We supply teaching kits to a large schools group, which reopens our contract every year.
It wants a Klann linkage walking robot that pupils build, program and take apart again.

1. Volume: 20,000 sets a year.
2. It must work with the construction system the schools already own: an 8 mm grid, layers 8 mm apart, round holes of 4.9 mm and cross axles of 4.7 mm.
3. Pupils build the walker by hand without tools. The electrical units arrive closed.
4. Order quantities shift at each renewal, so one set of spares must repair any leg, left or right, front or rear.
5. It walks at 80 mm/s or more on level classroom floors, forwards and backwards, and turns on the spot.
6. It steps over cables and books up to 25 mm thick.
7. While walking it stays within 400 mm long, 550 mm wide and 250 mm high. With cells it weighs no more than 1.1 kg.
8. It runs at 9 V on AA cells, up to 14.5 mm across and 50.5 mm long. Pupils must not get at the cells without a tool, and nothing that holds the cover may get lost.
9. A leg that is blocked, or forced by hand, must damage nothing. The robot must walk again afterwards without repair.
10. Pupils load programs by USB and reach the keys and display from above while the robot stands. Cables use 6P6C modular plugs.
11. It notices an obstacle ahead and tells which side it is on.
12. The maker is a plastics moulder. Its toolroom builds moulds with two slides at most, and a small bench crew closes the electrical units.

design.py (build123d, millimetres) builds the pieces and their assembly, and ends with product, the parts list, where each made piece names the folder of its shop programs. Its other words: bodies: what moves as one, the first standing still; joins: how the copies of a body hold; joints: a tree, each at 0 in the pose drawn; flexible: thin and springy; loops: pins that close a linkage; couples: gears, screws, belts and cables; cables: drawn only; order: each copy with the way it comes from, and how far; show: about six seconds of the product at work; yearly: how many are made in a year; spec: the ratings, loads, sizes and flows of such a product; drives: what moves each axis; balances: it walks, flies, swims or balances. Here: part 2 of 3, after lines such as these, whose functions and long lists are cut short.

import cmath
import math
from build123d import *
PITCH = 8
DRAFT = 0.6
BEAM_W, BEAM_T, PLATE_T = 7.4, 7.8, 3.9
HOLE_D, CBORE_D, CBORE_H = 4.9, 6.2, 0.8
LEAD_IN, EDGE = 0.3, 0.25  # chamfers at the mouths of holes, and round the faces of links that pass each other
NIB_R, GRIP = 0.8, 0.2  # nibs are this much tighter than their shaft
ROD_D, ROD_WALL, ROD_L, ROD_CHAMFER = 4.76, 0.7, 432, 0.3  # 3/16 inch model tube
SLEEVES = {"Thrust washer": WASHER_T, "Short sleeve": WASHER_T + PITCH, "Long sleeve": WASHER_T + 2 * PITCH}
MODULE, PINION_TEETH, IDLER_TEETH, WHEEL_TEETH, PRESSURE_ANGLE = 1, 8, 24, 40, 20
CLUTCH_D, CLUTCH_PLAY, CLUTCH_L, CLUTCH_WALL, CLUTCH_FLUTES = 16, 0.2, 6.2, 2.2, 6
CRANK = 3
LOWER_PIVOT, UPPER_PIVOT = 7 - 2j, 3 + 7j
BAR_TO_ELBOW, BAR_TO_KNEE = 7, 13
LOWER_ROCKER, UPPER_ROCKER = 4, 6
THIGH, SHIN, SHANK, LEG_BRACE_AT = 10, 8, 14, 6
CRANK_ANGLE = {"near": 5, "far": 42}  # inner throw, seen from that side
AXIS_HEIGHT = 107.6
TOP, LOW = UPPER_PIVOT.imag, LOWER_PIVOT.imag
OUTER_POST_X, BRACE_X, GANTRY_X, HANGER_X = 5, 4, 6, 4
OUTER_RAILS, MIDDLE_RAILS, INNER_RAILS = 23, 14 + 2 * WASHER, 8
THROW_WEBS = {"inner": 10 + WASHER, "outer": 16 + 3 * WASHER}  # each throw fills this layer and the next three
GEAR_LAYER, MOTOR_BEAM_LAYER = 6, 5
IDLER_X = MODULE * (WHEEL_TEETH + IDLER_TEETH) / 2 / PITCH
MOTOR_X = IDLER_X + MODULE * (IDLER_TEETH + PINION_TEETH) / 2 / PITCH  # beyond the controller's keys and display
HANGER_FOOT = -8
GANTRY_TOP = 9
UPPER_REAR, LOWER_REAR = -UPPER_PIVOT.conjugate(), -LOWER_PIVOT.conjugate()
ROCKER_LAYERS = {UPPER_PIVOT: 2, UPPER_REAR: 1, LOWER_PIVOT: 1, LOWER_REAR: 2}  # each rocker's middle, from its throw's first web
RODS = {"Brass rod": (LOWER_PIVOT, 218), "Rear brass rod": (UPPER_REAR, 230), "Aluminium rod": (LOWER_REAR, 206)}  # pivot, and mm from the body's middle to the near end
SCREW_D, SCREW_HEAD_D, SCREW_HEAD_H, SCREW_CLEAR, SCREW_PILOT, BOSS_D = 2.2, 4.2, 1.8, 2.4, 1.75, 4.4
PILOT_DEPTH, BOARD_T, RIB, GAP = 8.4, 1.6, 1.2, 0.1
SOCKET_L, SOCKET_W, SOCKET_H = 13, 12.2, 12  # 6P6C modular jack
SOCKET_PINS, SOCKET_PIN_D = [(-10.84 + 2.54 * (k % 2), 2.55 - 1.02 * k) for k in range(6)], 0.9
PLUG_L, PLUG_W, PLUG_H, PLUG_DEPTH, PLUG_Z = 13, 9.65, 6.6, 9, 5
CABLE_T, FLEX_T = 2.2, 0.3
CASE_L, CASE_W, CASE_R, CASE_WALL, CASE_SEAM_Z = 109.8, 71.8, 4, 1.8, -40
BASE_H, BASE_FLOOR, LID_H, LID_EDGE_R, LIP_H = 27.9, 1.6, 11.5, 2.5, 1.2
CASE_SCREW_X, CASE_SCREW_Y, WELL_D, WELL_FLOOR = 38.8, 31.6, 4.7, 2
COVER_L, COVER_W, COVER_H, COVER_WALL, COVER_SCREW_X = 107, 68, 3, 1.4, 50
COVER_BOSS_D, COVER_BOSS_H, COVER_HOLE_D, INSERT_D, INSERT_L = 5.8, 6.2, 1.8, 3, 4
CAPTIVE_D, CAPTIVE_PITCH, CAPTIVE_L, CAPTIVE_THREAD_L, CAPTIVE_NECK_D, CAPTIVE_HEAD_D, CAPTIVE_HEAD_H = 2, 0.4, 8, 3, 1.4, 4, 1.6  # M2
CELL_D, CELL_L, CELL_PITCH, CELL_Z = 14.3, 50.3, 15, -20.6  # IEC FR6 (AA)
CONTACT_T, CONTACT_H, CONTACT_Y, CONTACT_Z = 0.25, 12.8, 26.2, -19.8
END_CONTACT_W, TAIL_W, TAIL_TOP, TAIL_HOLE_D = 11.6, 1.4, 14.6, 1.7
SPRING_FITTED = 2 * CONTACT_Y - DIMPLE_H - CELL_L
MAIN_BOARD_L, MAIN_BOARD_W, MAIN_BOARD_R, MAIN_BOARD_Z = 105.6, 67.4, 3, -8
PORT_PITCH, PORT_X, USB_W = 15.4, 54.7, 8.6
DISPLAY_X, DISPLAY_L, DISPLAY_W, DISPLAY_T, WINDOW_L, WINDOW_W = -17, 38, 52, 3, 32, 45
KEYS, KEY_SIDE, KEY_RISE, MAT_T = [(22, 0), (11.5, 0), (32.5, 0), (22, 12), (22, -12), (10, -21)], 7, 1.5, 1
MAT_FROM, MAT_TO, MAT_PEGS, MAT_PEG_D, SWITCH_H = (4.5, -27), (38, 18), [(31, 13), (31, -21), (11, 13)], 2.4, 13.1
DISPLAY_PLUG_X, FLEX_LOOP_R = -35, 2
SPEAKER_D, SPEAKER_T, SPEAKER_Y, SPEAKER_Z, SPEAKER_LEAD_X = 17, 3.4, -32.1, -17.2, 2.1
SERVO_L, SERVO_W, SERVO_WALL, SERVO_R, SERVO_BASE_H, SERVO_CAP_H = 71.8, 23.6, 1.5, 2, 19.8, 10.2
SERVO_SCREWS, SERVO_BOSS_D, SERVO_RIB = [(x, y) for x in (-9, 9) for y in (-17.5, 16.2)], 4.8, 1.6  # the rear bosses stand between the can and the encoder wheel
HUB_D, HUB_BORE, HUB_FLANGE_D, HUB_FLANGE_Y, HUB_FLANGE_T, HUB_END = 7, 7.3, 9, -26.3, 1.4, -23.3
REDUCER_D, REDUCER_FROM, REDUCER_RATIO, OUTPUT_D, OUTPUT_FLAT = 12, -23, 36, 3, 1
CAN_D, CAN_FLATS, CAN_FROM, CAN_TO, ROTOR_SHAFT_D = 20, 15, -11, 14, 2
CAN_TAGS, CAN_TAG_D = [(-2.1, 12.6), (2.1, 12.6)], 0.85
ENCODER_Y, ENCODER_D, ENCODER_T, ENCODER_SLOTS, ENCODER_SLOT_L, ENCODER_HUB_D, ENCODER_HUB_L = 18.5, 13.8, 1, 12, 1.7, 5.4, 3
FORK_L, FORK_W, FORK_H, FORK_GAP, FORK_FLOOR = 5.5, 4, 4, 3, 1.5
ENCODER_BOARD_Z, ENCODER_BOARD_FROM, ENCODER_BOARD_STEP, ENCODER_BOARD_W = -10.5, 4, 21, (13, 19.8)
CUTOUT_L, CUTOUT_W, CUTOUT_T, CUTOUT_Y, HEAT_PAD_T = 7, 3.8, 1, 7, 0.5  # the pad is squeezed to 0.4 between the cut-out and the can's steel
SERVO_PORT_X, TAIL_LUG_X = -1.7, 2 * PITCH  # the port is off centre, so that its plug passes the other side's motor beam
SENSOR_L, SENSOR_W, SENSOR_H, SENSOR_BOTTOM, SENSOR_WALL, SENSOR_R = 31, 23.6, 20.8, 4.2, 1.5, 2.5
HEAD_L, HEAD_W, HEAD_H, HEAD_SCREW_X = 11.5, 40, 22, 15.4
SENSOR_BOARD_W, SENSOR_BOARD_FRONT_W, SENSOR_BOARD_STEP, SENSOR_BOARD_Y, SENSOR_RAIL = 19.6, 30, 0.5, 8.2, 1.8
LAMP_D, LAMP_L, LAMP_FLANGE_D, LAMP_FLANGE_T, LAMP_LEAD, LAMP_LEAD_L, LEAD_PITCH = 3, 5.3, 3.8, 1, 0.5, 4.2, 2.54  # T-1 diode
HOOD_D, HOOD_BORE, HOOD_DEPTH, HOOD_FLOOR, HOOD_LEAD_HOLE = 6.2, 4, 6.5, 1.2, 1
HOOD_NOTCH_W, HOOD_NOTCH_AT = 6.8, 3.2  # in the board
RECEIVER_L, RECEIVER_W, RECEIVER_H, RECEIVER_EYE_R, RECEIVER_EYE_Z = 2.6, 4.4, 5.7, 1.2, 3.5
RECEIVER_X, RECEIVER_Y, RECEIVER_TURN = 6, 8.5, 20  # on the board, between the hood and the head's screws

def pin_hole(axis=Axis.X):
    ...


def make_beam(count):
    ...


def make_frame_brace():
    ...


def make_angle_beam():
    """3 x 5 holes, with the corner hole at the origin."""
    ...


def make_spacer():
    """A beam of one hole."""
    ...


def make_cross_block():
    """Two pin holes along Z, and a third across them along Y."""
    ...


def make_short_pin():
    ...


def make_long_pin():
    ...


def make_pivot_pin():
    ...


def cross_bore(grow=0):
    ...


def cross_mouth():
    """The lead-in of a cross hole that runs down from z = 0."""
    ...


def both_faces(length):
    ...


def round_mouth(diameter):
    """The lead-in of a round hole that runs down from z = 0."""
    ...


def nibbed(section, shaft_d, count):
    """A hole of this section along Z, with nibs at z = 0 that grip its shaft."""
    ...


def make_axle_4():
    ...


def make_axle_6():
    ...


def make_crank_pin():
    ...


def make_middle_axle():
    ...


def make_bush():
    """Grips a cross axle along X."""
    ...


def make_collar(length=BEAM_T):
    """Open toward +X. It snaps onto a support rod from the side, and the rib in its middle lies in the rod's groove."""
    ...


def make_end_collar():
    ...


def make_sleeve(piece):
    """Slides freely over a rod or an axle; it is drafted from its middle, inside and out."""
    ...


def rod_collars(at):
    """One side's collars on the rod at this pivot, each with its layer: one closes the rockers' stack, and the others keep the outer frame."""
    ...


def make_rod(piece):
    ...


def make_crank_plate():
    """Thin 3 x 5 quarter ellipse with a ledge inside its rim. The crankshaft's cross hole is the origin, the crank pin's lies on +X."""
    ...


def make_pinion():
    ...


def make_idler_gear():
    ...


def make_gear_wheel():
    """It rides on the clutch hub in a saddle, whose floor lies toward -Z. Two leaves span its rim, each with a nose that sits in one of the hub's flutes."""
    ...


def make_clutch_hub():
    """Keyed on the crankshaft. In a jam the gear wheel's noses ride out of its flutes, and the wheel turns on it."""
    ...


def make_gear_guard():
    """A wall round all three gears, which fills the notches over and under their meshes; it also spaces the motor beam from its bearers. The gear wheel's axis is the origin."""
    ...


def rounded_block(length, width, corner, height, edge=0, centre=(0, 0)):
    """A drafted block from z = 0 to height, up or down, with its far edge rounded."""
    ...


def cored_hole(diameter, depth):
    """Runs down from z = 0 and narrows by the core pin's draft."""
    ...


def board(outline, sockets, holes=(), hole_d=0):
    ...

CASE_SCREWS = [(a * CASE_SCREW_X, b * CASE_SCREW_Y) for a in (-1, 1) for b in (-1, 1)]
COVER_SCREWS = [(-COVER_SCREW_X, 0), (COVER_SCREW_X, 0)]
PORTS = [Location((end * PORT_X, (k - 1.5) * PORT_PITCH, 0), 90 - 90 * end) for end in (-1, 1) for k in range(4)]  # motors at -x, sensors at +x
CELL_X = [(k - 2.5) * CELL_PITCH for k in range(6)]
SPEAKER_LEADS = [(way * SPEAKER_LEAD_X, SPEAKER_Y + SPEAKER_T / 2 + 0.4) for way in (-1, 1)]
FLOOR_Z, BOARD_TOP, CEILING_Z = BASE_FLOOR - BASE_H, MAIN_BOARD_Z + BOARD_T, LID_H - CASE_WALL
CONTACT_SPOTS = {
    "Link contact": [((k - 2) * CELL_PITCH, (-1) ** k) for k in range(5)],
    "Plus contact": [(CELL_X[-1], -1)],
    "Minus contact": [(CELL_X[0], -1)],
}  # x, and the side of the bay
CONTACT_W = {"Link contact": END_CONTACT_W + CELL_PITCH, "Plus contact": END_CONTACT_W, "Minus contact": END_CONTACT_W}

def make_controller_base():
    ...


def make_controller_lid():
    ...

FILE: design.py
def make_key_mat():
    """z = 0 lies against the lid's ceiling; a stem under each key reaches its switch."""
    with BuildPart() as mat:
        with BuildSketch():
            with Locations(MAT_FROM):
                RectangleRounded(MAT_TO[0] - MAT_FROM[0], MAT_TO[1] - MAT_FROM[1], 2, align=Align.MIN)
            with Locations(*MAT_PEGS):
                Circle((MAT_PEG_D - GRIP) / 2, mode=Mode.SUBTRACT)
        extrude(amount=-MAT_T)
        with BuildSketch():
            with Locations(*KEYS):
                RectangleRounded(KEY_SIDE, KEY_SIDE, 1.5)
        extrude(amount=CASE_WALL + KEY_RISE)
        fillet(mat.edges().group_by(Axis.Z)[-1], 0.6)
        with BuildSketch():
            with Locations(*KEYS):
                Circle(2)
        extrude(amount=BOARD_TOP + SWITCH_H + 3 * GAP - CEILING_Z)
    return mat.part


def make_speaker():
    with BuildPart() as speaker:
        Cylinder(SPEAKER_D / 2, SPEAKER_T)
        with Locations((0, 0, SPEAKER_T / 2)):
            Cylinder(SPEAKER_D / 2 - 1, 1, mode=Mode.SUBTRACT)
    return speaker.part


# ---- Servo ----
SERVO_FRONT, NOSE_END = -SERVO_L / 2, BEAM_T - SERVO_L / 2
SERVO_PORT = Location((SERVO_PORT_X, SERVO_L / 2 - 2 * GAP, 0), 90)
SERVO_SOCKET_Z = ENCODER_BOARD_Z + BOARD_T


def along_y(y):
    return Plane((0, y, 0), (1, 0, 0), (0, 1, 0))


def can_section(play=0):
    with BuildSketch() as section:
        Circle(CAN_D / 2 + play)
        Rectangle(2 * CAN_D, CAN_FLATS + 2 * play, mode=Mode.INTERSECT)
    return section.sketch


def servo_body(height):
    """One half's outside: a tub, half of the three-hole nose in front of it, and half of the lug at its tail."""
    this_half = (Align.CENTER, Align.MAX if height > 0 else Align.MIN)
    lug_reach = TAIL_LUG_X - SERVO_W / 2 + SERVO_R
    with BuildPart() as body:
        add(rounded_block(SERVO_W, SERVO_L - BEAM_T, SERVO_R, height, RIB if height < 0 else 0, (0, BEAM_T / 2)))
        with BuildSketch(along_y(SERVO_FRONT)):
            SlotCenterToCenter(2 * PITCH, BEAM_W)
            Circle(HUB_BORE / 2 + RIB)
            Rectangle(SERVO_W, SERVO_W, align=this_half, mode=Mode.INTERSECT)
        extrude(amount=BEAM_T + SERVO_WALL)
        with BuildSketch(along_y(SERVO_L / 2)):
            with Locations((TAIL_LUG_X, 0)):
                Circle(BEAM_W / 2)
                Rectangle(lug_reach, BEAM_W, align=(Align.MAX, Align.CENTER))
                Rectangle(SERVO_W, SERVO_W, align=this_half, mode=Mode.INTERSECT)
        extrude(amount=-BEAM_T)
        if height < 0:
            with Locations(*[Location((x, y, height), (180, 0, 0)) for x, y in SERVO_SCREWS]):
                add(cored_hole(SCREW_PILOT + 2 * GAP, -height - PILOT_DEPTH - 2 * SERVO_WALL), mode=Mode.SUBTRACT)
    return body.part


def servo_half(height, rib_places):
    way = math.copysign(1, height)
    depth = height - way * SERVO_WALL
    floor, outside = Plane.XY.offset(depth), servo_body(height)
    with BuildPart() as half:
        add(outside)
        add(rounded_block(SERVO_W - 2 * SERVO_WALL, SERVO_L - BEAM_T - 2 * SERVO_WALL, SERVO_R - 1, depth, centre=(0, BEAM_T / 2)), mode=Mode.SUBTRACT)
        with BuildSketch(floor):
            with Locations(*[(0, y) for y in rib_places]):
                Rectangle(SERVO_W - SERVO_WALL, SERVO_RIB)
            with Locations(*SERVO_SCREWS):
                Circle(SERVO_BOSS_D / 2)
        extrude(amount=-depth, taper=DRAFT)
        add(outside, mode=Mode.INTERSECT)
        # Cradles for the reducer and the motor
        with BuildSketch(along_y(REDUCER_FROM)):
            Circle(REDUCER_D / 2 + GAP / 2)
        extrude(amount=CAN_FROM - REDUCER_FROM, mode=Mode.SUBTRACT)
        with BuildSketch(along_y(CAN_FROM - GAP / 2)):
            add(can_section(GAP / 2))
        extrude(amount=CAN_TO - CAN_FROM + GAP, mode=Mode.SUBTRACT)
        with BuildSketch(along_y(CAN_TO)):
            Circle(3.2)
        extrude(amount=2, mode=Mode.SUBTRACT)
        with BuildSketch(along_y(SERVO_FRONT)):
            Circle(HUB_BORE / 2)
        extrude(amount=BEAM_T + 2 * SERVO_WALL, mode=Mode.SUBTRACT)
        with Locations(*[Location((x, SERVO_FRONT + BEAM_T / 2, 0), 90) for x in (-PITCH, PITCH)], Location((TAIL_LUG_X, (SERVO_L - BEAM_T) / 2, 0), 90)):
            add(pin_hole(), mode=Mode.SUBTRACT)
        with Locations(*[(x, NOSE_END, 0) for x in (-PITCH, PITCH)]):
            Cylinder(CBORE_D / 2, 0.6, rotation=(90, 0, 0), mode=Mode.SUBTRACT)
        with Locations((SERVO_PORT_X, SERVO_L / 2, SERVO_SOCKET_Z + SOCKET_H / 2)):
            Box(SOCKET_W + 4 * GAP, 4 * SERVO_WALL, SOCKET_H + 2 * GAP, mode=Mode.SUBTRACT)
    return half.part


def make_servo_base():
    with BuildPart() as base:
        add(servo_half(-SERVO_BASE_H, (CAN_FROM - SERVO_RIB / 2, 0)))
        with BuildSketch(Plane.XY.offset(SERVO_WALL - SERVO_BASE_H)):
            with Locations((0, CUTOUT_Y), (0, SERVO_L / 2 - 4)):
                Rectangle(8, RIB + 2 * GAP)
        extrude(amount=SERVO_BASE_H - SERVO_WALL + ENCODER_BOARD_Z, taper=DRAFT)
        # A stop takes the plug's push off the motor's tags
        with BuildSketch(Plane.XY.offset(SERVO_WALL - SERVO_BASE_H)):
            with Locations((0, ENCODER_BOARD_FROM)):
                Rectangle(RIB + 2 * GAP, ENCODER_BOARD_FROM, align=(Align.CENTER, Align.MAX))
        extrude(amount=SERVO_BASE_H - SERVO_WALL + SERVO_SOCKET_Z, taper=DRAFT)
        with Locations(*SERVO_SCREWS):
            add(cored_hole(SCREW_PILOT, PILOT_DEPTH), mode=Mode.SUBTRACT)
    return base.part


def make_servo_cap():
    with BuildPart() as cap:
        add(servo_half(SERVO_CAP_H, (CAN_FROM - SERVO_RIB / 2, 0, CAN_TO + SERVO_RIB / 2)))
        with Locations(*[Location(spot, (180, 0, 0)) for spot in SERVO_SCREWS]):
            add(cored_hole(SCREW_CLEAR + 2 * GAP, SERVO_CAP_H), mode=Mode.SUBTRACT)
    return cap.part


def output_section(play=0):
    with BuildSketch() as section:
        Circle(OUTPUT_D / 2 + play)
        Rectangle(2 * (OUTPUT_FLAT + play), 2 * OUTPUT_D, mode=Mode.INTERSECT)
    return section.sketch


def make_output_hub():
    """z = 0 is the flange's thrust face; the cross socket opens toward -Z. It slips onto the shaft's two flats, and the shells shut it in."""
    front, back = SERVO_FRONT + GAP - HUB_FLANGE_Y, HUB_END - HUB_FLANGE_Y
    with BuildPart() as hub:
        with BuildSketch():
            Circle(HUB_D / 2)
        extrude(amount=front, taper=DRAFT)
        extrude(hub.faces().sort_by(Axis.Z)[-1], amount=back)
        Cylinder(HUB_FLANGE_D / 2, HUB_FLANGE_T, align=(Align.CENTER, Align.CENTER, Align.MIN))
        with BuildSketch(Plane.XY.offset(front)):
            add(cross_bore())
        extrude(amount=BEAM_T, mode=Mode.SUBTRACT)
        with Locations(Location((0, 0, front), (180, 0, 0))):
            add(cross_mouth(), mode=Mode.SUBTRACT)
        with BuildSketch(Plane.XY.offset(back)):
            add(output_section(0.03))
        extrude(amount=front + BEAM_T - back, mode=Mode.SUBTRACT)
        chamfer(hub.faces().sort_by(Axis.Z)[-1].inner_wires()[0].edges(), LEAD_IN)
    return hub.part


def make_motor_can():
    with BuildPart() as can:
        with BuildSketch(along_y(CAN_FROM)):
            add(can_section())
        extrude(amount=CAN_TO - CAN_FROM)
        with BuildSketch(along_y(CAN_TO)):
            Circle(3)
        extrude(amount=1.5)
        with BuildSketch(along_y(CAN_FROM + 1.5)):
            Circle(CAN_FLATS / 2 - 0.8)
        extrude(amount=CAN_TO - CAN_FROM - 5, mode=Mode.SUBTRACT)
        with BuildSketch(along_y(0)):
            Circle(ROTOR_SHAFT_D / 2 + 0.03)
        extrude(amount=SERVO_L, both=True, mode=Mode.SUBTRACT)
        with BuildSketch(Plane.XY.offset(-CAN_FLATS / 2)):
            with Locations(*CAN_TAGS):
                Circle(CAN_TAG_D / 2 - GAP)
        extrude(amount=ENCODER_BOARD_Z - 1 + CAN_FLATS / 2)
    return can.part


def make_motor_rotor():
    """Armature, commutator and sun pinion on one shaft."""
    with BuildPart() as rotor:
        for start, end, d in ((CAN_FROM - 3, ENCODER_Y + ENCODER_HUB_L / 2, ROTOR_SHAFT_D), (CAN_FROM - 3, CAN_FROM - GAP, 3.6), (CAN_FROM + 3, CAN_TO - 8, CAN_FLATS - 2.4), (CAN_TO - 8, CAN_TO - 3.6, 4)):
            with BuildSketch(along_y(start)):
                Circle(d / 2)
            extrude(amount=end - start)
    return rotor.part


def make_reducer_ring():
    with BuildPart() as ring:
        with BuildSketch(along_y(REDUCER_FROM)):
            Circle(REDUCER_D / 2)
            Circle(OUTPUT_D / 2 + 0.03, mode=Mode.SUBTRACT)
        extrude(amount=CAN_FROM - REDUCER_FROM)
        with BuildSketch(along_y(REDUCER_FROM + 3)):
            Circle(REDUCER_D / 2 - 1)
        extrude(amount=CAN_FROM - REDUCER_FROM, mode=Mode.SUBTRACT)
    return ring.part


def make_reducer_carrier():
    """The planet carriers with the flatted output shaft."""
    with BuildPart() as carrier:
        for start, end, d in ((REDUCER_FROM + 3 + GAP, CAN_FROM - 3 - GAP, REDUCER_D - 2.4), (REDUCER_FROM, CAN_FROM - 4, OUTPUT_D)):
            with BuildSketch(along_y(start)):
                Circle(d / 2)
            extrude(amount=end - start)
        with BuildSketch(along_y(REDUCER_FROM)):
            add(output_section())
        extrude(amount=NOSE_END + 2 * GAP - REDUCER_FROM)
    return carrier.part


def make_encoder_wheel():
    """An opaque disc that runs through the light gate, whose beams pass about halfway along its slots; slots and teeth are equally wide."""
    with BuildSketch() as bore:
        Circle(ROTOR_SHAFT_D / 2 - 0.01)
    spread = math.tan(math.pi / ENCODER_SLOTS / 2)
    with BuildPart() as wheel:
        with BuildSketch():
            Circle(ENCODER_D / 2)
            with PolarLocations(0, ENCODER_SLOTS):
                Polygon(*[(r, way * r * spread) for r, way in ((ENCODER_D, -1), (ENCODER_D, 1), (ENCODER_D / 2 - ENCODER_SLOT_L, 1), (ENCODER_D / 2 - ENCODER_SLOT_L, -1))], align=None, mode=Mode.SUBTRACT)
        extrude(amount=ENCODER_T / 2, both=True)
        Cylinder(ENCODER_HUB_D / 2, ENCODER_HUB_L)
        with Locations(*both_faces(ENCODER_HUB_L)):
            add(round_mouth(ROTOR_SHAFT_D), mode=Mode.SUBTRACT)
        add(nibbed(bore.sketch, ROTOR_SHAFT_D, 3), mode=Mode.SUBTRACT)
    return wheel.part


def make_light_gate():
    """A fork that stands on z = 0, their beams lie a quarter of the wheel's slot pitch apart."""
    with BuildPart() as fork:
        Box(FORK_W, FORK_L, FORK_H, align=(Align.CENTER, Align.CENTER, Align.MIN))
        with Locations((0, 0, FORK_FLOOR)):
            Box(FORK_W, FORK_GAP, FORK_H, align=(Align.CENTER, Align.CENTER, Align.MIN), mode=Mode.SUBTRACT)
    return fork.part


def cutout_slab(thickness):
    """The thermal cut-out, or the pad that lies on it."""
    with BuildPart() as slab:
        Box(CUTOUT_L, CUTOUT_W, thickness, align=(Align.CENTER, Align.CENTER, Align.MIN))
    return slab.part


def encoder_board_outline():
    with BuildSketch() as outline:
        for start, width in zip((ENCODER_BOARD_FROM, ENCODER_BOARD_STEP), ENCODER_BOARD_W):
            with Locations((0, start)):
                Rectangle(width, SERVO_L / 2 - SERVO_WALL - 2 * GAP - start, align=(Align.CENTER, Align.MIN))
        fillet(outline.vertices(), 0.8)
    return outline.sketch


def make_encoder_board():
    return board(encoder_board_outline(), [SERVO_PORT], CAN_TAGS, CAN_TAG_D)


# ---- Infrared sensor ----
SENSOR_MID, HEAD_MID = SENSOR_BOTTOM + SENSOR_H / 2, SENSOR_BOTTOM + HEAD_H / 2
HEAD_SCREWS = [(-HEAD_SCREW_X, HEAD_MID), (HEAD_SCREW_X, HEAD_MID)]
LAMP_Y = SENSOR_BOARD_Y + BOARD_T + LAMP_LEAD / 2  # its leads lie flat on the board
SENSOR_PORT = Location((2 * GAP - SENSOR_L, 0, 0), 180)  # on its board, whose X is the sensor's Z
RECEIVERS = [Location((RECEIVER_X, way * RECEIVER_Y, 0), way * RECEIVER_TURN) for way in (-1, 1)]  # likewise, turned outward


def sensor_outside():
    """Body, flange and lug; the rear halves of the lug's holes belong to it."""
    with BuildPart() as outside:
        add(rounded_block(SENSOR_W, SENSOR_H, SENSOR_R + 0.5, -SENSOR_L, SENSOR_R, centre=(0, SENSOR_MID)))
        with BuildSketch():
            with Locations((0, HEAD_MID)):
                RectangleRounded(HEAD_W, HEAD_H, SENSOR_R)
        extrude(amount=-SENSOR_WALL)
        with BuildSketch():
            SlotCenterToCenter(2 * PITCH, BEAM_W)
            Rectangle(2 * PITCH, SENSOR_BOTTOM + 1, align=(Align.CENTER, Align.MIN))
        extrude(amount=-BEAM_T, taper=DRAFT)
        with Locations((0, 0, -BEAM_T / 2)):
            with GridLocations(PITCH, 0, 3, 1):
                add(split(pin_hole(Axis.Z), Plane.XY, Keep.BOTTOM, mode=Mode.PRIVATE), mode=Mode.SUBTRACT)
        with Locations(*[Location((x, SENSOR_BOTTOM - 1, -BEAM_T), (180, 0, 0)) for x in (-PITCH / 2, PITCH / 2)]):
            add(cored_hole(SCREW_PILOT, BEAM_T - 2 * SENSOR_WALL), mode=Mode.SUBTRACT)
    return outside.part


def make_sensor_body():
    room_w, room_h = SENSOR_W - 2 * SENSOR_WALL, SENSOR_H - 2 * SENSOR_WALL
    with BuildPart() as body:
        add(sensor_outside())
        add(rounded_block(room_w, room_h, SENSOR_R - 1, SENSOR_WALL - SENSOR_L, SENSOR_R - SENSOR_WALL, centre=(0, SENSOR_MID)), mode=Mode.SUBTRACT)
        # Rails that the board slides between
        with BuildSketch(Plane.XY.offset(SENSOR_WALL - SENSOR_L - 2 * GAP)):
            with Locations((0, SENSOR_BOARD_Y + BOARD_T / 2)):
                with GridLocations(room_w - SENSOR_RAIL / 2, BOARD_T + RIB + 4 * GAP, 2, 2):
                    Rectangle(SENSOR_RAIL, RIB + 3 * GAP)
        extrude(amount=SENSOR_L / 2, taper=DRAFT)
        with Locations((0, SENSOR_BOARD_Y + BOARD_T + SOCKET_H / 2, -SENSOR_L)):
            Box(SOCKET_W + 4 * GAP, SOCKET_H + 2 * GAP, 4 * SENSOR_WALL, mode=Mode.SUBTRACT)
        with Locations((0, 0, -BEAM_T / 2)):
            with GridLocations(PITCH, 0, 3, 1):
                add(pin_hole(Axis.Z), mode=Mode.SUBTRACT)
        with Locations(*HEAD_SCREWS):
            Hole(SCREW_CLEAR / 2)
    return body.part


def head_body():
    return rounded_block(HEAD_W, HEAD_H, SENSOR_R, HEAD_L, 2, centre=(0, HEAD_MID))


def make_sensor_head():
    depth = HEAD_L - SENSOR_WALL
    with BuildPart() as head:
        add(head_body())
        add(rounded_block(HEAD_W - 2 * SENSOR_WALL, HEAD_H - 2 * SENSOR_WALL, SENSOR_R - SENSOR_WALL, depth, 0.5, centre=(0, HEAD_MID)), mode=Mode.SUBTRACT)
        with BuildSketch(Plane.XY.offset(depth)):
            with Locations(*HEAD_SCREWS):
                Circle(BOSS_D / 2)
            with Locations((0, HEAD_MID)):
                with GridLocations(HEAD_W - 2 * SENSOR_WALL - 1, 0, 2, 1):
                    Rectangle(2, BOSS_D - 1)
        extrude(amount=-depth, taper=DRAFT)
        with Locations(*[Location(spot, (180, 0, 0)) for spot in HEAD_SCREWS]):
            add(cored_hole(SCREW_PILOT, PILOT_DEPTH), mode=Mode.SUBTRACT)
        # The lamp's hood passes through the window
        with Locations(Location((0, LAMP_Y, depth), (180, 0, 0))):
            Hole(HOOD_D / 2 + GAP)
            add(round_mouth(HOOD_D + 2 * GAP), mode=Mode.SUBTRACT)
    return head.part


def make_lamp():
    """It stands on z = 0, with its leads toward -Z."""
    base = (Align.CENTER, Align.CENTER, Align.MIN)
    with BuildPart() as lamp:
        Cylinder(LAMP_FLANGE_D / 2, LAMP_FLANGE_T, align=base)
        Cylinder(LAMP_D / 2, LAMP_L - LAMP_D / 2, align=base)
        with Locations((0, 0, LAMP_L - LAMP_D / 2)):
            Sphere(LAMP_D / 2)
        with BuildSketch():
            with GridLocations(LEAD_PITCH, 0, 2, 1):
                Rectangle(LAMP_LEAD, LAMP_LEAD)
        extrude(amount=-LAMP_LEAD_L)
    return lamp.part


def make_receiver():
    """It stands on z = 0 and looks along +X."""
    with BuildPart() as receiver:
        Box(RECEIVER_L, RECEIVER_W, RECEIVER_H, align=(Align.CENTER, Align.CENTER, Align.MIN))
        with Locations((RECEIVER_L / 2, 0, RECEIVER_EYE_Z)):
            Sphere(RECEIVER_EYE_R)
        with BuildSketch():
            with GridLocations(0, LEAD_PITCH, 1, 2):
                Rectangle(LAMP_LEAD, LAMP_LEAD)
        extrude(amount=-BOARD_T - 1)
    return receiver.part


def hood_body():
    with BuildPart() as body:
        with BuildSketch():
            Circle(HOOD_D / 2)
        extrude(amount=HOOD_DEPTH + HOOD_FLOOR, dir=(0, 0, -1), taper=DRAFT)
    return body.part


def make_lamp_hood():
    """An opaque cup round the lamp. Its mouth, at z = 0, is flush with the window's outside, so that no light of the lamp meets the window; black glue seals the leads' holes."""
    with BuildPart() as hood:
        add(hood_body())
        add(cored_hole(HOOD_BORE, HOOD_DEPTH), mode=Mode.SUBTRACT)
        add(round_mouth(HOOD_BORE), mode=Mode.SUBTRACT)
        with GridLocations(LEAD_PITCH, 0, 2, 1):
            Hole(HOOD_LEAD_HOLE / 2)
    return hood.part


def sensor_board_outline():
    with BuildSketch() as outline:
        with Locations((SENSOR_WALL + GAP - SENSOR_L, 0)):
            Rectangle(SENSOR_L, SENSOR_BOARD_W, align=(Align.MIN, Align.CENTER))
        with Locations((SENSOR_BOARD_STEP, 0)):
            Rectangle(HEAD_L - SENSOR_WALL - GAP - SENSOR_BOARD_STEP, SENSOR_BOARD_FRONT_W, align=(Align.MIN, Align.CENTER))
        with Locations((HOOD_NOTCH_AT, 0)):
            Rectangle(HEAD_L, HOOD_NOTCH_W, align=(Align.MIN, Align.CENTER), mode=Mode.SUBTRACT)
        fillet(outline.vertices(), 1)
    return outline.sketch


def make_sensor_board():
    leads = [spot * Location((0, way * LEAD_PITCH / 2, 0)) for spot in RECEIVERS for way in (-1, 1)]
    return board(sensor_board_outline(), [SENSOR_PORT], leads, SOCKET_PIN_D)


# ---- Layout ----
SIDES = {"near": Location((0, 0, AXIS_HEIGHT)), "far": Location((0, 0, AXIS_HEIGHT), (0, 0, 180))}
places, body_of, layer_of = {}, {}, {}
joins, joints, loops, couples, drives, plug_steps, ports = [], [], [], [], [], [], {}
UP, DOWN = (0, 0, 1), (0, 0, -1)


def put(piece, place, body="frame"):
    places.setdefault(piece, []).append(place)
    name = f"{piece}-{len(places[piece])}"
    body_of[name] = body
    return name


def join(name, others, how):
    joins.extend([name, other, how] for other in others)


def step(copies, way=None, travel=40):
    return {"put": [copies] if isinstance(copies, str) else list(copies), **({"from": list(way), "travel": travel} if way else {})}


def world(place, point):
    return [round(v, 3) for v in (place * Location(point)).position]


def heading(place, way):
    return [round(a - b, 3) for a, b in zip(world(place, way), world(place, (0, 0, 0)))]


def grid(at, layer):
    return (at.real * PITCH, -layer * PITCH, at.imag * PITCH)


def polar(length, degrees):
    return cmath.rect(length, math.radians(degrees))


def step_toward(a, b, distance):
    return a + (b - a) / abs(b - a) * distance


def meet(a, from_a, b, from_b, way):
    """The point at these distances from a and b, to the left (1) or right (-1) of the line a to b."""
    span = abs(b - a)
    along = (from_a**2 - from_b**2 + span**2) / (2 * span)
    return a + (b - a) / span * complex(along, way * math.sqrt(from_a**2 - along**2))

class Stack:
    """Pieces of one side that are pushed together across the body, from the middle outward."""

    def __init__(self, side):
        self.side, self.place, self.items, self.groups, self.sideways = side, SIDES[side], [], [], {}
        self.outward = heading(self.place, (0, -1, 0))

    def add(self, piece, plane, layer, body, turn=None):
        name = put(piece, self.place * plane.location, body)
        layer_of[name] = layer
        self.items.append((layer if turn is None else turn, name))
        return name

    def flat(self, piece, at, toward, layer, body="frame", flip=False):
        """A piece whose holes lie along its Z, with its +X toward a point."""
        way = toward - at
        return self.add(piece, Plane(grid(at, layer), (way.real, 0, way.imag), (0, 1 if flip else -1, 0)), layer, body)

    def beam(self, holes, at, toward, layer, body="frame", colour="Beam"):
        return self.flat(f"{colour} {holes}", at, toward, layer, body)

    def ring(self, piece, at, layer, body="frame"):
        return self.flat(piece, at, at + 1, layer, body)

    def collar(self, piece, at, layer):
        """Snapped onto an upper rod from above, and onto a lower one from below."""
        way = math.copysign(1, at.imag)
        name = self.flat(piece, at, at - way * 1j, layer)
        self.sideways[name] = (0, 0, way)
        return name

    def sleeve(self, at, inner, outer, body="frame"):
        """The loose sleeve that fills the room between two layers."""
        piece = min(SLEEVES, key=lambda name: abs(SLEEVES[name] - (outer - inner - 1) * PITCH))
        return self.ring(piece, at, (inner + outer) / 2, body)

    def axial(self, piece, at, layer, body, clocked=1j, outward=1, turn=None):
        """A piece whose axis is its X."""
        return self.add(piece, Plane(grid(at, layer), (0, -outward, 0), (clocked.real, 0, clocked.imag)), layer, body, turn)

    def pin(self, piece, at, *through):
        """The flange lies between the first two pieces; the pin goes with the first one's body."""
        first, second = layer_of[through[0]], layer_of[through[1]]
        body = body_of[through[0]]
        name = self.axial(piece, at, (first + second) / 2, body, outward=second - first)
        for end in (through[0], through[-1]):
            if body_of[end] == body:
                later, earlier = (end, name) if layer_of[end] > layer_of[name] else (name, end)
                join(later, [earlier], "snap")
        return name

    def group(self, group, turn):
        self.items.append((turn, "@" + group["group"]))
        self.groups.append(group)

    def steps(self):
        names = [name for _, name in sorted(self.items, key=lambda item: item[0])]
        return self.groups + [step(name, self.sideways[name]) if name in self.sideways else step(name, self.outward, 260) for name in names]

    def axis(self, at, layer):
        return {"at": world(self.place, grid(at, layer)), "axis": [0, 1, 0]}

    def hinge(self, name, on, moves, at, layer):
        joints.append({"name": name, "type": "hinge", "on": on, "moves": moves, **self.axis(at, layer)})


def build_leg(side, name, crank_pin, hand, layer):
    """One Klann linkage with its thigh in this layer. hand is 1 for a leg toward +x; a leg toward -x is the same one turned about."""
    handed = lambda p: complex(hand * p.real, p.imag)
    lower, upper = handed(LOWER_PIVOT), handed(UPPER_PIVOT)
    elbow = meet(crank_pin, BAR_TO_ELBOW, lower, LOWER_ROCKER, hand)
    knee = step_toward(crank_pin, elbow, BAR_TO_KNEE)
    hip = meet(upper, UPPER_ROCKER, knee, THIGH, hand)
    corner = step_toward(hip, knee, THIGH + SHIN)
    foot = meet(knee, SHANK, corner, SHIN, -hand)
    on_shin, on_shank = step_toward(knee, corner, LEG_BRACE_AT), step_toward(knee, foot, LEG_BRACE_AT)
    shank_layer, bar_layer = layer + hand, layer - hand
    leg, bar_body, lower_body, upper_body = (f"{name} {link}" for link in ("leg", "bar", "lower rocker", "upper rocker"))
    stack = Stack(side)

    thigh = stack.beam(15, hip, knee, layer, leg)
    shank = stack.beam(15, knee, foot, shank_layer, leg)
    shins = [stack.beam(7, corner, knee, n, leg, "Red beam") for n in (shank_layer, bar_layer)]
    instep = stack.beam(9, foot, corner, layer, leg, "Red beam")
    toe = stack.beam(5, foot, corner, bar_layer, leg, "Red beam")
    brace = stack.beam(5, on_shin, on_shank, layer, leg)
    for hole, between in ((2, thigh), (4, thigh), (LEG_BRACE_AT, brace), (SHIN, instep)):
        stack.pin("Long pin", step_toward(knee, corner, hole), shins[0], between, shins[1])
    stack.pin("Short pin", step_toward(knee, corner, 3), shins[0], thigh)
    stack.pin("Short pin", on_shank, shank, brace)
    stack.pin("Blue pin", foot, shank, instep, toe)
    for hole in (2, 4):
        stack.pin("Short pin", step_toward(foot, corner, hole), instep, toe)

    bar = stack.beam(15, knee, crank_pin, bar_layer, bar_body)
    stack.pin("Pivot pin", knee, shank, thigh, bar)
    for body, pivot, end, length, middle, link, first in ((upper_body, upper, hip, UPPER_ROCKER, layer, thigh, 1), (lower_body, lower, elbow, LOWER_ROCKER, bar_layer, bar, 0)):
        cheeks = [stack.beam(length + 1, pivot, end, middle + way, body) for way in (-1, 1)]
        filler = stack.beam(3, step_toward(pivot, end, first), end, middle, body)
        for hole in (1, first + 2):
            stack.pin("Blue pin", step_toward(pivot, end, hole), cheeks[0], filler, cheeks[1])
        stack.pin("Pivot pin", end, cheeks[1], link, cheeks[0])

    stack.hinge(f"{name} crank pin", f"{side} crank", bar_body, crank_pin, bar_layer)
    stack.hinge(f"{name} knee", bar_body, leg, knee, layer)
    stack.hinge(f"{name} lower pivot", "frame", lower_body, lower, bar_layer)
    stack.hinge(f"{name} upper pivot", "frame", upper_body, upper, layer)
    loops.append({"between": [bar_body, lower_body], **stack.axis(elbow, bar_layer)})
    loops.append({"between": [leg, upper_body], **stack.axis(hip, layer)})
    return {"group": name, "steps": stack.steps()}


def build_outer_frame(side):
    stack, n = Stack(side), OUTER_RAILS
    rails = {z: stack.beam(2 * reach + 1, complex(-reach, z), complex(0, z), n) for z, reach in ((TOP, OUTER_POST_X), (0, OUTER_POST_X), (LOW, int(LOWER_PIVOT.real)))}
    for x in (-OUTER_POST_X, OUTER_POST_X):
        post = stack.beam(11, complex(x, TOP), x, n + 1)
        for z, rail in rails.items():
            stack.pin("Short pin", complex(x, z), rail, post)
    braces = []
    for way in (1, -1):
        ends = complex(way * BRACE_X, TOP), complex(-way * BRACE_X, LOW)
        braces.append(stack.flat("Frame brace", *ends, n + way))
        for end in ends:
            stack.pin("Blue short pin", end, rails[end.imag], braces[-1])
    doubler = stack.beam(5, complex(-2, TOP), TOP * 1j, n - 1)
    for x in (-2, 2):
        stack.pin("Short pin", complex(x, TOP), rails[TOP], doubler)
    crossing = 1j * (TOP + LOW) / 2
    stack.pin("Blue pin", crossing, braces[1], stack.ring("Spacer", crossing, n), braces[0])
    return {"group": f"{side} outer frame", "steps": stack.steps()}


def build_middle_frame(side):
    # Carries the crankshaft between its two throws
    stack = Stack(side)
    post = stack.beam(11, TOP * 1j, 0, MIDDLE_RAILS + 1)
    for pivot in (UPPER_PIVOT, LOWER_PIVOT):
        stack.pin("Short pin", pivot.imag * 1j, stack.beam(int(2 * pivot.real + 1), -pivot.conjugate(), pivot, MIDDLE_RAILS), post)
    doubler = stack.beam(7, 0, TOP * 1j, MIDDLE_RAILS)
    for z in (1, TOP - 2):
        stack.pin("Short pin", z * 1j, doubler, post)
    return {"group": f"{side} middle frame", "steps": stack.steps()}


def fit_board(name, piece, place, sockets):
    """A board with its sockets soldered in; gives the assembly group, the board, and each socket with its place."""
    pcb = put(piece, place)
    seats = [place * socket * Location((0, 0, BOARD_T)) for socket in sockets]
    jacks = [put("Port socket", seat) for seat in seats]
    join(pcb, jacks, "solder")
    return {"group": name, "steps": [step(pcb), step(jacks, heading(place, UP))]}, pcb, list(zip(jacks, seats))


def plug_in(port, jack, seat):
    plug = put("Plug", seat)
    join(plug, [jack], "snap")
    ports[port] = seat
    return step(plug, heading(seat, (1, 0, 0)), PLUG_L)


def build_controller():
    case = SIDES["near"] * Location((0, 0, CASE_SEAM_Z))
    at = lambda *point, turn=(0, 0, 0): case * Location(point, turn)
    base, lid, tray = put("Controller base", case), put("Controller lid", case), put("Cell tray", at(0, 0, FLOOR_Z))
    contacts, contact_groups = {}, []
    for piece, spots in CONTACT_SPOTS.items():
        for x, side in spots:
            place = case * Plane((x, side * CONTACT_Y, CONTACT_Z), (side, 0, 0), (0, -side, 0)).location
            plate = put(piece, place)
            contacts.setdefault(piece, []).append(plate)
            join(plate, [tray], "press")
            if piece != "Plus contact":
                spring = put("Cell spring", at(x + (CONTACT_W[piece] - END_CONTACT_W) / 2, side * CONTACT_Y, CELL_Z, turn=(90 * side, 0, 0)))
                join(spring, [plate], "solder")
                contact_groups.append({"group": f"contact {len(contact_groups) + 1}", "steps": [step(plate), step(spring, heading(place, UP))]})
    cells = [put("Cell", at(x, (-1) ** k * (SPRING_FITTED - CONTACT_Y), CELL_Z, turn=(-90 * (-1) ** k, 0, 0))) for k, x in enumerate(CELL_X)]
    speaker = put("Loudspeaker", at(0, SPEAKER_Y, SPEAKER_Z, turn=(90, 0, 0)))
    board_group, pcb, jacks = fit_board("main board", "Main board", at(0, 0, MAIN_BOARD_Z), PORTS)
    usb = put("USB socket", at(0, CASE_W / 2 - 2 * GAP, BOARD_TOP, turn=(0, 0, 90)))
    join(pcb, [usb], "solder")
    board_group["steps"].append(step(usb, UP))
    plug_steps.extend(plug_in(port, *jacks[k]) for port, k in (("port B", 1), ("port C", 2), ("port 3", 6)))
    display, mat = put("Display", at(DISPLAY_X, 0, CEILING_Z)), put("Key mat", at(0, 0, CEILING_Z))
    cover = put("Battery cover", at(0, 0, -BASE_H))
    case_screws = [put("Case screw", at(x, y, MAIN_BOARD_Z - WELL_FLOOR, turn=(180, 0, 0))) for x, y in CASE_SCREWS]
    inserts = [put("Cover insert", at(x, y, FLOOR_Z + COVER_BOSS_H)) for x, y in COVER_SCREWS]
    cover_screws = [put("Cover screw", at(x, y, SCREW_HEAD_H - BASE_H - COVER_H, turn=(180, 0, 0))) for x, y in COVER_SCREWS]
    join(pcb, contacts["Plus contact"] + contacts["Minus contact"], "solder")
    join(base, inserts, "press")
    join(display, [lid], "glue")
    join(mat, [lid], "press")
    # Tray and board are soldered together on the bench, and go into the base and come out of it as one.
    # The display's flat cable is latched into J10 while the lid lies beside the base.
    tray_steps = [step(tray), *[step(name, DOWN) for name in (contacts["Plus contact"], *("@" + group["group"] for group in contact_groups))], step("@main board", UP)]
    return base, [
        {"group": "tray and board", "steps": [*contact_groups, board_group, *tray_steps]},
        {"group": "lid", "steps": [step(lid), step([display, mat], DOWN)]},
        step(base),
        *[step(name, UP) for name in (inserts, speaker, "@tray and board", "@lid")],
        *[step(copies, DOWN) for copies in (case_screws, cells, cover)],
        *[{**step(name, DOWN), "lead": CAPTIVE_PITCH, "at": world(case, (x, y, 0))} for name, (x, y) in zip(cover_screws, COVER_SCREWS)],
    ]


def build_servo(stack, output_way):
    """The servo lies on its back over the lower rod, and leaves the controller's keys and display open from above. Two pins hold its nose, and a third its tail."""
    side = stack.side
    output, rotor_body = f"{side} pinion", f"{side} rotor"
    case = stack.place * Location(grid(MOTOR_X, 0), (0, 180, 0))
    spun = stack.place * Location(grid(MOTOR_X, 0), (0, -math.degrees(cmath.phase(output_way)), 0))
    base, cap = put("Servo base", case), put("Servo cap", case)
    can, ring = put("Motor can", case), put("Reducer ring", case)
    rotor, carrier = put("Motor rotor", case, rotor_body), put("Reducer carrier", spun, output)
    hub = put("Output hub", spun * along_y(HUB_FLANGE_Y).location, output)
    wheel = put("Encoder wheel", case * along_y(ENCODER_Y).location, rotor_body)
    board_group, pcb, (jack,) = fit_board(f"{side} encoder board", "Encoder board", case * Location((0, 0, ENCODER_BOARD_Z)), [SERVO_PORT])
    fork = put("Light gate", case * Location((0, ENCODER_Y, SERVO_SOCKET_Z)))
    cutout = put("Thermal cut-out", case * Location((0, CUTOUT_Y, SERVO_SOCKET_Z)))
    pad = put("Thermal pad", case * Location((0, CUTOUT_Y, SERVO_SOCKET_Z + CUTOUT_T)))
    board_group["steps"] += [step(copies, heading(case, UP)) for copies in ([fork, cutout], pad)]
    screws = [put("Servo screw", case * Location((x, y, SERVO_CAP_H))) for x, y in SERVO_SCREWS]
    tail_pin = put("Short pin", case * Location((TAIL_LUG_X, SERVO_L / 2 + GAP, 0), 90))
    join(tail_pin, [base], "snap")
    join(wheel, [rotor], "press")
    join(pcb, [can, fork, cutout], "solder")
    join(pad, [cutout], "glue")
    stack.hinge(rotor_body, "frame", rotor_body, MOTOR_X, 0)
    couples.append({"follows": rotor_body, "drive": output, "ratio": REDUCER_RATIO, "between": [rotor, carrier], "unit": True})
    # The motor has 9 ohm and 8.8 mN m/A, and idles on 0.08 A; the reducer passes 70 %, the two spur meshes of the 5 : 1 stage 85 %.
    # Peak: the bridge holds the current to 0.45 A, which would give 0.35 N m; the clutch lets go at 0.28, and keeps a jammed or forced leg to 38 MPa in the axles' fillets (47 with the stiffest clutch), which bear 60.
    drives.append({"joint": f"{side} crank", "by": [can, rotor], "rated": 0.2, "peak": 0.28, "speed": 180, "brake": False})
    works = [step([can, rotor, ring, carrier]), step(hub, heading(case, (0, -1, 0))), step(wheel, heading(case, (0, 1, 0))), board_group, step("@" + board_group["group"], UP)]
    steps = [{"group": f"{side} works", "steps": works}, step(base), *[step(name, DOWN) for name in (f"@{side} works", cap, screws)], step(tail_pin, heading(case, (0, 1, 0)))]
    plug_steps.append(plug_in(f"{side} servo", *jack))
    stack.group({"group": f"{side} servo", "steps": steps}, 0)
    layer_of[base] = MOTOR_BEAM_LAYER - 1
    return base, hub, tail_pin


def build_sensor(beam):
    ahead = (1, 0, 0)
    case = SIDES["near"] * Plane((GANTRY_X * PITCH + BEAM_T / 2, 0, GANTRY_TOP * PITCH), (0, 1, 0), ahead).location
    body, head = put("Sensor body", case), put("Sensor head", case)
    board_group, pcb, (jack,) = fit_board("sensor board", "Sensor board", case * Plane((0, SENSOR_BOARD_Y, 0), UP, (0, 1, 0)).location, [SENSOR_PORT])
    hood, lamp = put("Lamp hood", case * Location((0, LAMP_Y, HEAD_L))), put("Infrared lamp", case * Location((0, LAMP_Y, HEAD_L - HOOD_DEPTH)))
    join(lamp, [hood], "glue")
    receivers = [put("Infrared receiver", places["Sensor board"][0] * spot * Location((0, 0, BOARD_T))) for spot in RECEIVERS]
    join(pcb, [lamp, *receivers], "solder")
    board_group["steps"] += [{"group": "lamp", "steps": [step(hood), step(lamp, ahead)]}, step("@lamp", UP), step(receivers, UP)]
    screws = [put("Short screw", case * Location((x, y, -SENSOR_WALL), (180, 0, 0))) for x, y in HEAD_SCREWS]
    pins = [put("Short pin", SIDES["near"] * Location(grid(complex(GANTRY_X - 0.5, GANTRY_TOP), layer))) for layer in (-1, 1)]
    plug_steps.append(plug_in("sensor", *jack))
    for pin in pins:
        join(pin, [beam], "snap")
    join(body, pins, "snap")
    steps = [board_group, step(body), step("@sensor board", ahead, 50), step(head, ahead), step(screws, (-1, 0, 0))]
    return [{"group": "sensor", "steps": steps}, step(pins, ahead), step("@sensor", ahead, 60)]


def plug_cable(start, end, route):
    """A flat six-core cable with a plug at each end; route: points from the crankshaft's middle, each with its heading."""
    ends = [["frame", world(ports[port], (PLUG_L - PLUG_DEPTH, 0, PLUG_Z)), heading(ports[port], (way, 0, 0))] for port, way in ((start, 1), (end, -1))]
    return {"d": CABLE_T, "finish": "black rubber", "through": [ends[0], *[["frame", world(SIDES["near"], point), list(way)] for point, way in route], ends[1]]}


def lead(d, colour, spot, low, high):
    return {"d": d, "finish": colour, "through": [["frame", world(SIDES["near"], (*spot, z + CASE_SEAM_Z)), list(UP)] for z in (low, high)]}


def display_cable():
    """Folded once under the display, so that the lid can be laid beside the base."""
    back, fold, top = DISPLAY_PLUG_X + 4.6, DISPLAY_X + DISPLAY_L / 2 - 5, CEILING_Z - DISPLAY_T
    low = top - 5 * FLEX_LOOP_R + 1
    way = [
        (back, BOARD_TOP + 1, 1, 0), (back + 7, low, 1, 0), (fold, low, 1, 0), (fold + FLEX_LOOP_R, low + FLEX_LOOP_R, 0, 1), (fold, low + 2 * FLEX_LOOP_R, -1, 0),
        (back, low + 2 * FLEX_LOOP_R, -1, 0), (back - FLEX_LOOP_R, low + 3 * FLEX_LOOP_R, 0, 1), (back - FLEX_LOOP_R, top, 0, 1),
    ]
    return {"d": FLEX_T, "finish": "white plastic", "through": [["frame", world(SIDES["near"], (x, 0, z + CASE_SEAM_Z)), [dx, 0, dz]] for x, z, dx, dz in way]}


def build_truss(side):
    # The inner side frame with its motor, gears, hangers and the first length of crankshaft
    stack, n, crank = Stack(side), INNER_RAILS, f"{side} crank"
    front = 1 if side == "near" else -1
    gantry_x, throw = front * GANTRY_X, polar(1, CRANK_ANGLE[side])
    top = stack.beam(11, complex(gantry_x, TOP), TOP * 1j, n)
    mid = stack.beam(13, -GANTRY_X, 0, n)
    low = stack.beam(15, LOWER_REAR, LOWER_PIVOT, n)
    ends = complex(BRACE_X, TOP), complex(-BRACE_X, LOW)
    brace = stack.flat("Frame brace", *ends, n + 1)
    post = stack.beam(11, TOP * 1j, 0, n - 1)
    ties = {gantry_x: stack.beam(11, complex(gantry_x, LOW), gantry_x, n + 1), -gantry_x: stack.beam(3, complex(-gantry_x, LOW), -gantry_x, n + 1)}
    stack.pin("Short pin", TOP * 1j, post, top)
    stack.pin("Short pin", LOW * 1j, post, low)
    for x, tie in ties.items():
        stack.pin("Short pin", x, mid, tie)
        stack.pin("Short pin", complex(x, LOW), low, tie)

    # Motor beam, set in from the truss by the gear guard and a bearer at each end, to leave room for the gears
    motor_beam = stack.beam(15, 1 - MOTOR_X, 0, MOTOR_BEAM_LAYER)
    guard = stack.flat("Gear guard", 0, 1, GEAR_LAYER)
    for holes, at, pinned in ((7, MOTOR_X + 2, (IDLER_X + 1, IDLER_X - 2)), (3, 1 - MOTOR_X, (2 - MOTOR_X, 3 - MOTOR_X))):
        bearer = stack.beam(holes, at, 0, n - 1)
        stack.pin("Blue pin", at, motor_beam, guard, bearer)
        for x in pinned:
            stack.pin("Short pin", x, bearer, mid)

    # Gear stage: the idler carries the drive out to the servo
    idler_angle = 180 + 180 / IDLER_TEETH - CRANK_ANGLE[side] * WHEEL_TEETH / IDLER_TEETH
    idler_way, pinion_way = polar(1, idler_angle), polar(1, 180 + 180 / PINION_TEETH - idler_angle * IDLER_TEETH / PINION_TEETH)
    between, output = f"{side} idler", f"{side} pinion"
    pinion = stack.flat("Pinion", MOTOR_X, MOTOR_X + pinion_way, GEAR_LAYER, output)
    idler = stack.flat("Idler gear", IDLER_X, IDLER_X + idler_way, GEAR_LAYER, between)
    wheel = stack.flat("Gear wheel", 0, throw, GEAR_LAYER, crank)  # it slips on its hub only in a jam, and so counts as part of the crank
    clutch = stack.flat("Clutch hub", 0, throw, GEAR_LAYER + (BEAM_T - CLUTCH_L) / 2 / PITCH, crank)
    pinion_axle = stack.axial("Axle 4", MOTOR_X, GEAR_LAYER - 0.5, output, pinion_way, turn=MOTOR_BEAM_LAYER)
    idler_axle = stack.axial("Axle 4", IDLER_X, GEAR_LAYER + 0.5, between, idler_way, turn=MOTOR_BEAM_LAYER)
    axle = stack.axial("Axle 6", 0, THROW_WEBS["inner"] - 2.5, crank, throw, turn=n + 0.2)
    for shaft, gear in ((pinion_axle, pinion), (idler_axle, idler), (axle, clutch)):
        join(shaft, [gear], "press")
    stack.hinge(crank, "frame", crank, 0, n)
    stack.hinge(between, "frame", between, IDLER_X, GEAR_LAYER)
    stack.hinge(output, "frame", output, MOTOR_X, GEAR_LAYER)
    couples.append({"follows": between, "drive": crank, "ratio": -WHEEL_TEETH / IDLER_TEETH, "between": [idler, wheel]})
    couples.append({"follows": output, "drive": between, "ratio": -IDLER_TEETH / PINION_TEETH, "between": [pinion, idler]})
    nose, hub, tail_pin = build_servo(stack, pinion_way)
    join(pinion_axle, [hub], "press")  # keyed, and only a light push fit: the pinion's nibs hold the axle endways
    for way in (-1, 1):
        stack.pin("Short pin", MOTOR_X + way, nose, motor_beam)

    hangers = {x: stack.beam(5, complex(x, LOW), complex(x, HANGER_FOOT), n - 1) for x in (-HANGER_X, HANGER_X)}
    stack.pin("Short pin", complex(HANGER_X, LOW), hangers[HANGER_X], low)
    stack.pin("Blue pin", ends[1], hangers[-HANGER_X], low, brace)
    return stack, {"top": top, "brace": brace, "gantry": ties[gantry_x], "axle": axle, "hangers": hangers, "motor beam": motor_beam, "tail pin": tail_pin}


def build_cross_beam(name, at, toward, beside):
    """A beam across the body, with a cross block pinned to each end. The blocks point toward their third holes, and the beam lies beside these."""
    layer, across, back = INNER_RAILS - 1, (beside.real, 0, beside.imag), (-beside.real, 0, -beside.imag)
    beam = put("Beam 15", SIDES["near"] * Plane(grid(at + beside, layer), (0, 1, 0), across).location)
    blocks, pins = {}, []
    for side, way in (("near", 1), ("far", -1)):
        blocks[side] = put("Cross block", SIDES["near"] * Plane(grid(at - 2 * toward, way * layer), (toward.real, 0, toward.imag), (0, -1, 0)).location)
        layer_of[blocks[side]] = layer
        pins.append(put("Short pin", SIDES["near"] * Plane(grid(at + beside / 2, way * layer), across, (0, 1, 0)).location))
        join(pins[-1], [beam], "snap")
        join(blocks[side], [pins[-1]], "snap")
    return {"group": name, "steps": [step(beam), step(pins, back), step(blocks.values(), back)]}, beam, blocks


def build_side(side, truss_axle):
    """Everything that slides onto the rods outside one truss: two throws with two legs each, and the frames that carry them."""
    stack, crank = Stack(side), f"{side} crank"
    shaft_angle, (inner, outer) = CRANK_ANGLE[side], THROW_WEBS.values()
    journals = [
        truss_axle,
        stack.axial("Middle axle", 0, MIDDLE_RAILS + 0.5, crank, polar(1, shaft_angle), turn=inner + 3.4),
        stack.axial("Axle 6", 0, outer + 5.5, crank, polar(1, shaft_angle), outward=-1, turn=outer + 3.4),
    ]
    for k, (throw, web) in enumerate(THROW_WEBS.items()):
        pin_at = polar(CRANK, shaft_angle + 180 * k)
        crank_pin = stack.axial("Crank pin", pin_at, web + 1.5, crank, pin_at, turn=web + 0.5)
        for journal, n in ((journals[k], web), (journals[k + 1], web + 3)):
            for half in (-0.25, 0.25):
                join(stack.flat("Crank plate", 0, pin_at, n + half, crank, flip=True), [journal, crank_pin], "press")
        for hand, layer in ((1, web + 2), (-1, web + 1)):
            name = f"{side} {throw} {'front' if (hand > 0) == (side == 'near') else 'rear'}"
            stack.group(build_leg(side, name, pin_at, hand, layer), web + 1.5 - hand / 2)
    for layers in ((INNER_RAILS, inner), (inner + 3, MIDDLE_RAILS), (MIDDLE_RAILS + 1, outer), (outer + 3, OUTER_RAILS - 2)):
        stack.sleeve(0, *layers, crank)
    for piece, n in (("Red bush", OUTER_RAILS - 2), ("Red bush", OUTER_RAILS - 1), ("Grey bush", OUTER_RAILS + 1)):
        join(stack.axial(piece, 0, n, crank, polar(1, shaft_angle), turn=n - 0.2), [journals[-1]], "press")
    stack.group(build_middle_frame(side), MIDDLE_RAILS)
    stack.group(build_outer_frame(side), OUTER_RAILS)

    # Loose sleeves space the rockers and the middle frame. A collar in a groove closes the stack on each rod and leaves it 0.8 mm of end play
    for at, rocker in ROCKER_LAYERS.items():
        seat = INNER_RAILS + (at == UPPER_PIVOT)  # on the truss, or on its brace
        for layers in ((seat, inner + rocker - 1), (inner + rocker + 1, MIDDLE_RAILS), (MIDDLE_RAILS, outer + rocker - 1)):
            stack.sleeve(at, *layers)
        for piece, layer in rod_collars(at):
            join(stack.collar(piece, at, layer), [rod_at(side, at)], "snap")
    return stack.steps()


def rod_at(side, at):
    return rods[at if side == "near" else -at.conjugate()]


def lay_rod(piece, side, at):
    return put(piece, SIDES[side] * Location((at.real * PITCH, -RODS[piece][1], at.imag * PITCH), (-90, 0, 0)))


# The upper front rod is the lower front one turned end for end; three of its grooves stay empty
rods = {at: lay_rod(piece, "near", at) for piece, (at, _) in RODS.items()}
rods[UPPER_PIVOT] = lay_rod("Brass rod", "far", UPPER_REAR)

# The top tie lies behind the rear upper rod, which runs through its blocks, so that a hand passes between the upper rods
top_tie, _, tie_blocks = build_cross_beam("top tie", complex(-BRACE_X - 1, TOP), -1, -1j)
gantry, gantry_beam, gantry_blocks = build_cross_beam("gantry", complex(GANTRY_X, GANTRY_TOP), 1j, -1)
controller_base, controller_steps = build_controller()
sensor_steps = build_sensor(gantry_beam)

hanger_steps, trusses, truss_parts, side_steps = [], {}, {}, []
for side in SIDES:
    (truss, parts), mount = build_truss(side), Stack(side)
    gantry_x = GANTRY_X if side == "near" else -GANTRY_X
    if side == "near":
        truss.pin("Short pin", complex(BRACE_X, TOP), parts["top"], parts["brace"])
        truss.pin("Short pin", complex(-BRACE_X, TOP), parts["top"], tie_blocks[side])
    else:
        truss.pin("Blue pin", complex(BRACE_X, TOP), parts["brace"], parts["top"], tie_blocks[side])
    cap = truss.ring("Spacer", complex(gantry_x, TOP + 1), INNER_RAILS)
    for z, between in ((TOP, parts["top"]), (TOP + 1, cap)):
        truss.pin("Blue pin", complex(gantry_x, z), parts["gantry"], between, gantry_blocks[side])
    layer_of[controller_base] = MOTOR_BEAM_LAYER - 1
    for x, hanger in parts["hangers"].items():
        corner = complex(x, HANGER_FOOT)
        angle = mount.flat("Angle beam", corner, corner + 1j, MOTOR_BEAM_LAYER, flip=x < 0)
        packer = mount.beam(3, corner + 2j, corner + 4j, GEAR_LAYER)
        for z in (2, 4):
            mount.pin("Long pin", corner + z * 1j, angle, packer, hanger)
        for at in (corner + 1j, corner - math.copysign(2, x)):
            mount.pin("Short pin", at, controller_base, angle)
    hanger_steps += mount.steps()
    trusses[side] = {"group": f"{side} truss", "steps": truss.steps()}
    truss_parts[side] = parts
    side_steps += build_side(side, parts["axle"])
# Each servo's tail is pinned to the other side's motor beam
join(truss_parts["far"]["motor beam"], [truss_parts["near"]["tail pin"]], "snap")
join(truss_parts["far"]["tail pin"], [truss_parts["near"]["motor beam"]], "snap")

# Supply: six lithium AA cells, 9 V, through the springs and contact plates to the main board; Schottky diode, 2.6 A resettable fuse, then a P-channel switch that the centre key turns on
#   and the processor holds on. Rails: 9 V, 2 A peak, to two DRV8848 bridges (limited to 0.45 A a port); 3.3 V, 0.2 A, from an AP63203 step-down converter (0.1 W lost) to the processor,
#   display, loudspeaker, encoders and sensor. The back key pulls both bridges' sleep input low, which cuts the drives; the processor then keeps it low.
#   The diode lets nothing flow back into the cells; a 12 V suppressor across the bridges' rail takes what the motors return as they slow down or reverse.
# Far servo: bridge U2 A, through the 70 C cut-out on its can, and its encoder, by the cable from port B. Near servo: bridge U3 B, likewise from port C.
# Infrared sensor: by the cable from port 3. Display: its flat cable to J10. Loudspeaker: two wires to LS1's pads.
# USB: the socket's data lines run to the processor; its 5 V only tells the processor that a cable is in.
# The cables go round the well over the keys and display.
plug_x, plug_y, port_y = MOTOR_X * PITCH - SERVO_PORT_X, SERVO_L / 2 + 14.5, PORT_PITCH / 2
cables = [
    plug_cable("near servo", "port C", [((plug_x, plug_y, 14.5), UP), ((plug_x - 16, 44, 29), (-1, -0.3, 0)), ((-48, 32, 28), (-1, -0.2, -0.1)), ((-72, 18, 8), (-0.5, -0.3, -1)), ((-86, port_y, -30), DOWN), ((-73, port_y, -46), (1, 0, 0))]),
    plug_cable("far servo", "port B", [((-plug_x - 11, -plug_y, 4), (-1, 0, 0)), ((-75, -34, -2), (-0.4, 1, -0.5)), ((-86, -port_y, -32), (0, 0.3, -1)), ((-73, -port_y, -46), (1, 0, 0))]),
    plug_cable("port 3", "sensor", [((75, port_y, -46), (1, 0, 0)), ((94, port_y, -12), UP), ((64, 28, 34), (-1, 0.4, 0.7)), ((32, 38, 62), (-1, 0, 1)), ((8, 10, 85), (0, -1, 0.2))]),
    display_cable(),
    *[lead(0.8, colour, spot, SPEAKER_Z + 4, MAIN_BOARD_Z) for spot, colour in zip(SPEAKER_LEADS, ("red plastic", "black plastic"))],
]

order = [
    *controller_steps,
    *hanger_steps,
    trusses["near"],
    step("@near truss", (0, -1, 0), 160),
    top_tie,
    gantry,
    trusses["far"],
    *[step(group, (0, 1, 0), 160) for group in ("@top tie", "@gantry", "@far truss")],
    step(rods.values(), (0, -1, 0), ROD_L),
    *side_steps,
    *sensor_steps,
    *plug_steps,
]

if __name__ == "__main__":
    beams = {count: make_beam(count) for count in (3, 5, 7, 9, 11, 13, 15)}
    short_pin, long_pin, bush = make_short_pin(), make_long_pin(), make_bush()

    def copies(piece, shape):
        return [place * shape for place in places[piece]]

    assembly = Compound(
        children=[
            *copies("Beam 3", beams[3]),  # Beam 3
            *copies("Beam 5", beams[5]),  # Beam 5
            *copies("Beam 7", beams[7]),  # Beam 7
            *copies("Beam 11", beams[11]),  # Beam 11
            *copies("Beam 13", beams[13]),  # Beam 13
            *copies("Beam 15", beams[15]),  # Beam 15
            *copies("Red beam 5", beams[5]),  # Red beam 5
            *copies("Red beam 7", beams[7]),  # Red beam 7
            *copies("Red beam 9", beams[9]),  # Red beam 9
            *copies("Frame brace", make_frame_brace()),  # Frame brace
            *copies("Angle beam", make_angle_beam()),  # Angle beam
            *copies("Spacer", make_spacer()),  # Spacer
            *copies("Cross block", make_cross_block()),  # Cross block
            *copies("Short pin", short_pin),  # Short pin
            *copies("Blue short pin", short_pin),  # Blue short pin
            *copies("Long pin", long_pin),  # Long pin
            *copies("Blue pin", long_pin),  # Blue pin
            *copies("Pivot pin", make_pivot_pin()),  # Pivot pin
            *copies("Axle 4", make_axle_4()),  # Axle 4
            *copies("Axle 6", make_axle_6()),  # Axle 6
            *copies("Crank pin", make_crank_pin()),  # Crank pin
            *copies("Middle axle", make_middle_axle()),  # Middle axle
            *copies("Thrust washer", make_sleeve("Thrust washer")),  # Thrust washer
            *copies("Short sleeve", make_sleeve("Short sleeve")),  # Short sleeve
            *copies("Long sleeve", make_sleeve("Long sleeve")),  # Long sleeve
            *copies("Red bush", bush),  # Red bush
            *copies("Grey bush", bush),  # Grey bush
            *copies("Rod collar", make_collar()),  # Rod collar
            *copies("End collar", make_end_collar()),  # End collar
            *copies("Brass rod", make_rod("Brass rod")),  # Brass rod
            *copies("Rear brass rod", make_rod("Rear brass rod")),  # Rear brass rod
            *copies("Aluminium rod", make_rod("Aluminium rod")),  # Aluminium rod
            *copies("Crank plate", make_crank_plate()),  # Crank plate
            *copies("Pinion", make_pinion()),  # Pinion
            *copies("Idler gear", make_idler_gear()),  # Idler gear
            *copies("Gear wheel", make_gear_wheel()),  # Gear wheel
            *copies("Clutch hub", make_clutch_hub()),  # Clutch hub
            *copies("Gear guard", make_gear_guard()),  # Gear guard
            *copies("Controller base", make_controller_base()),  # Controller base
            *copies("Controller lid", make_controller_lid()),  # Controller lid
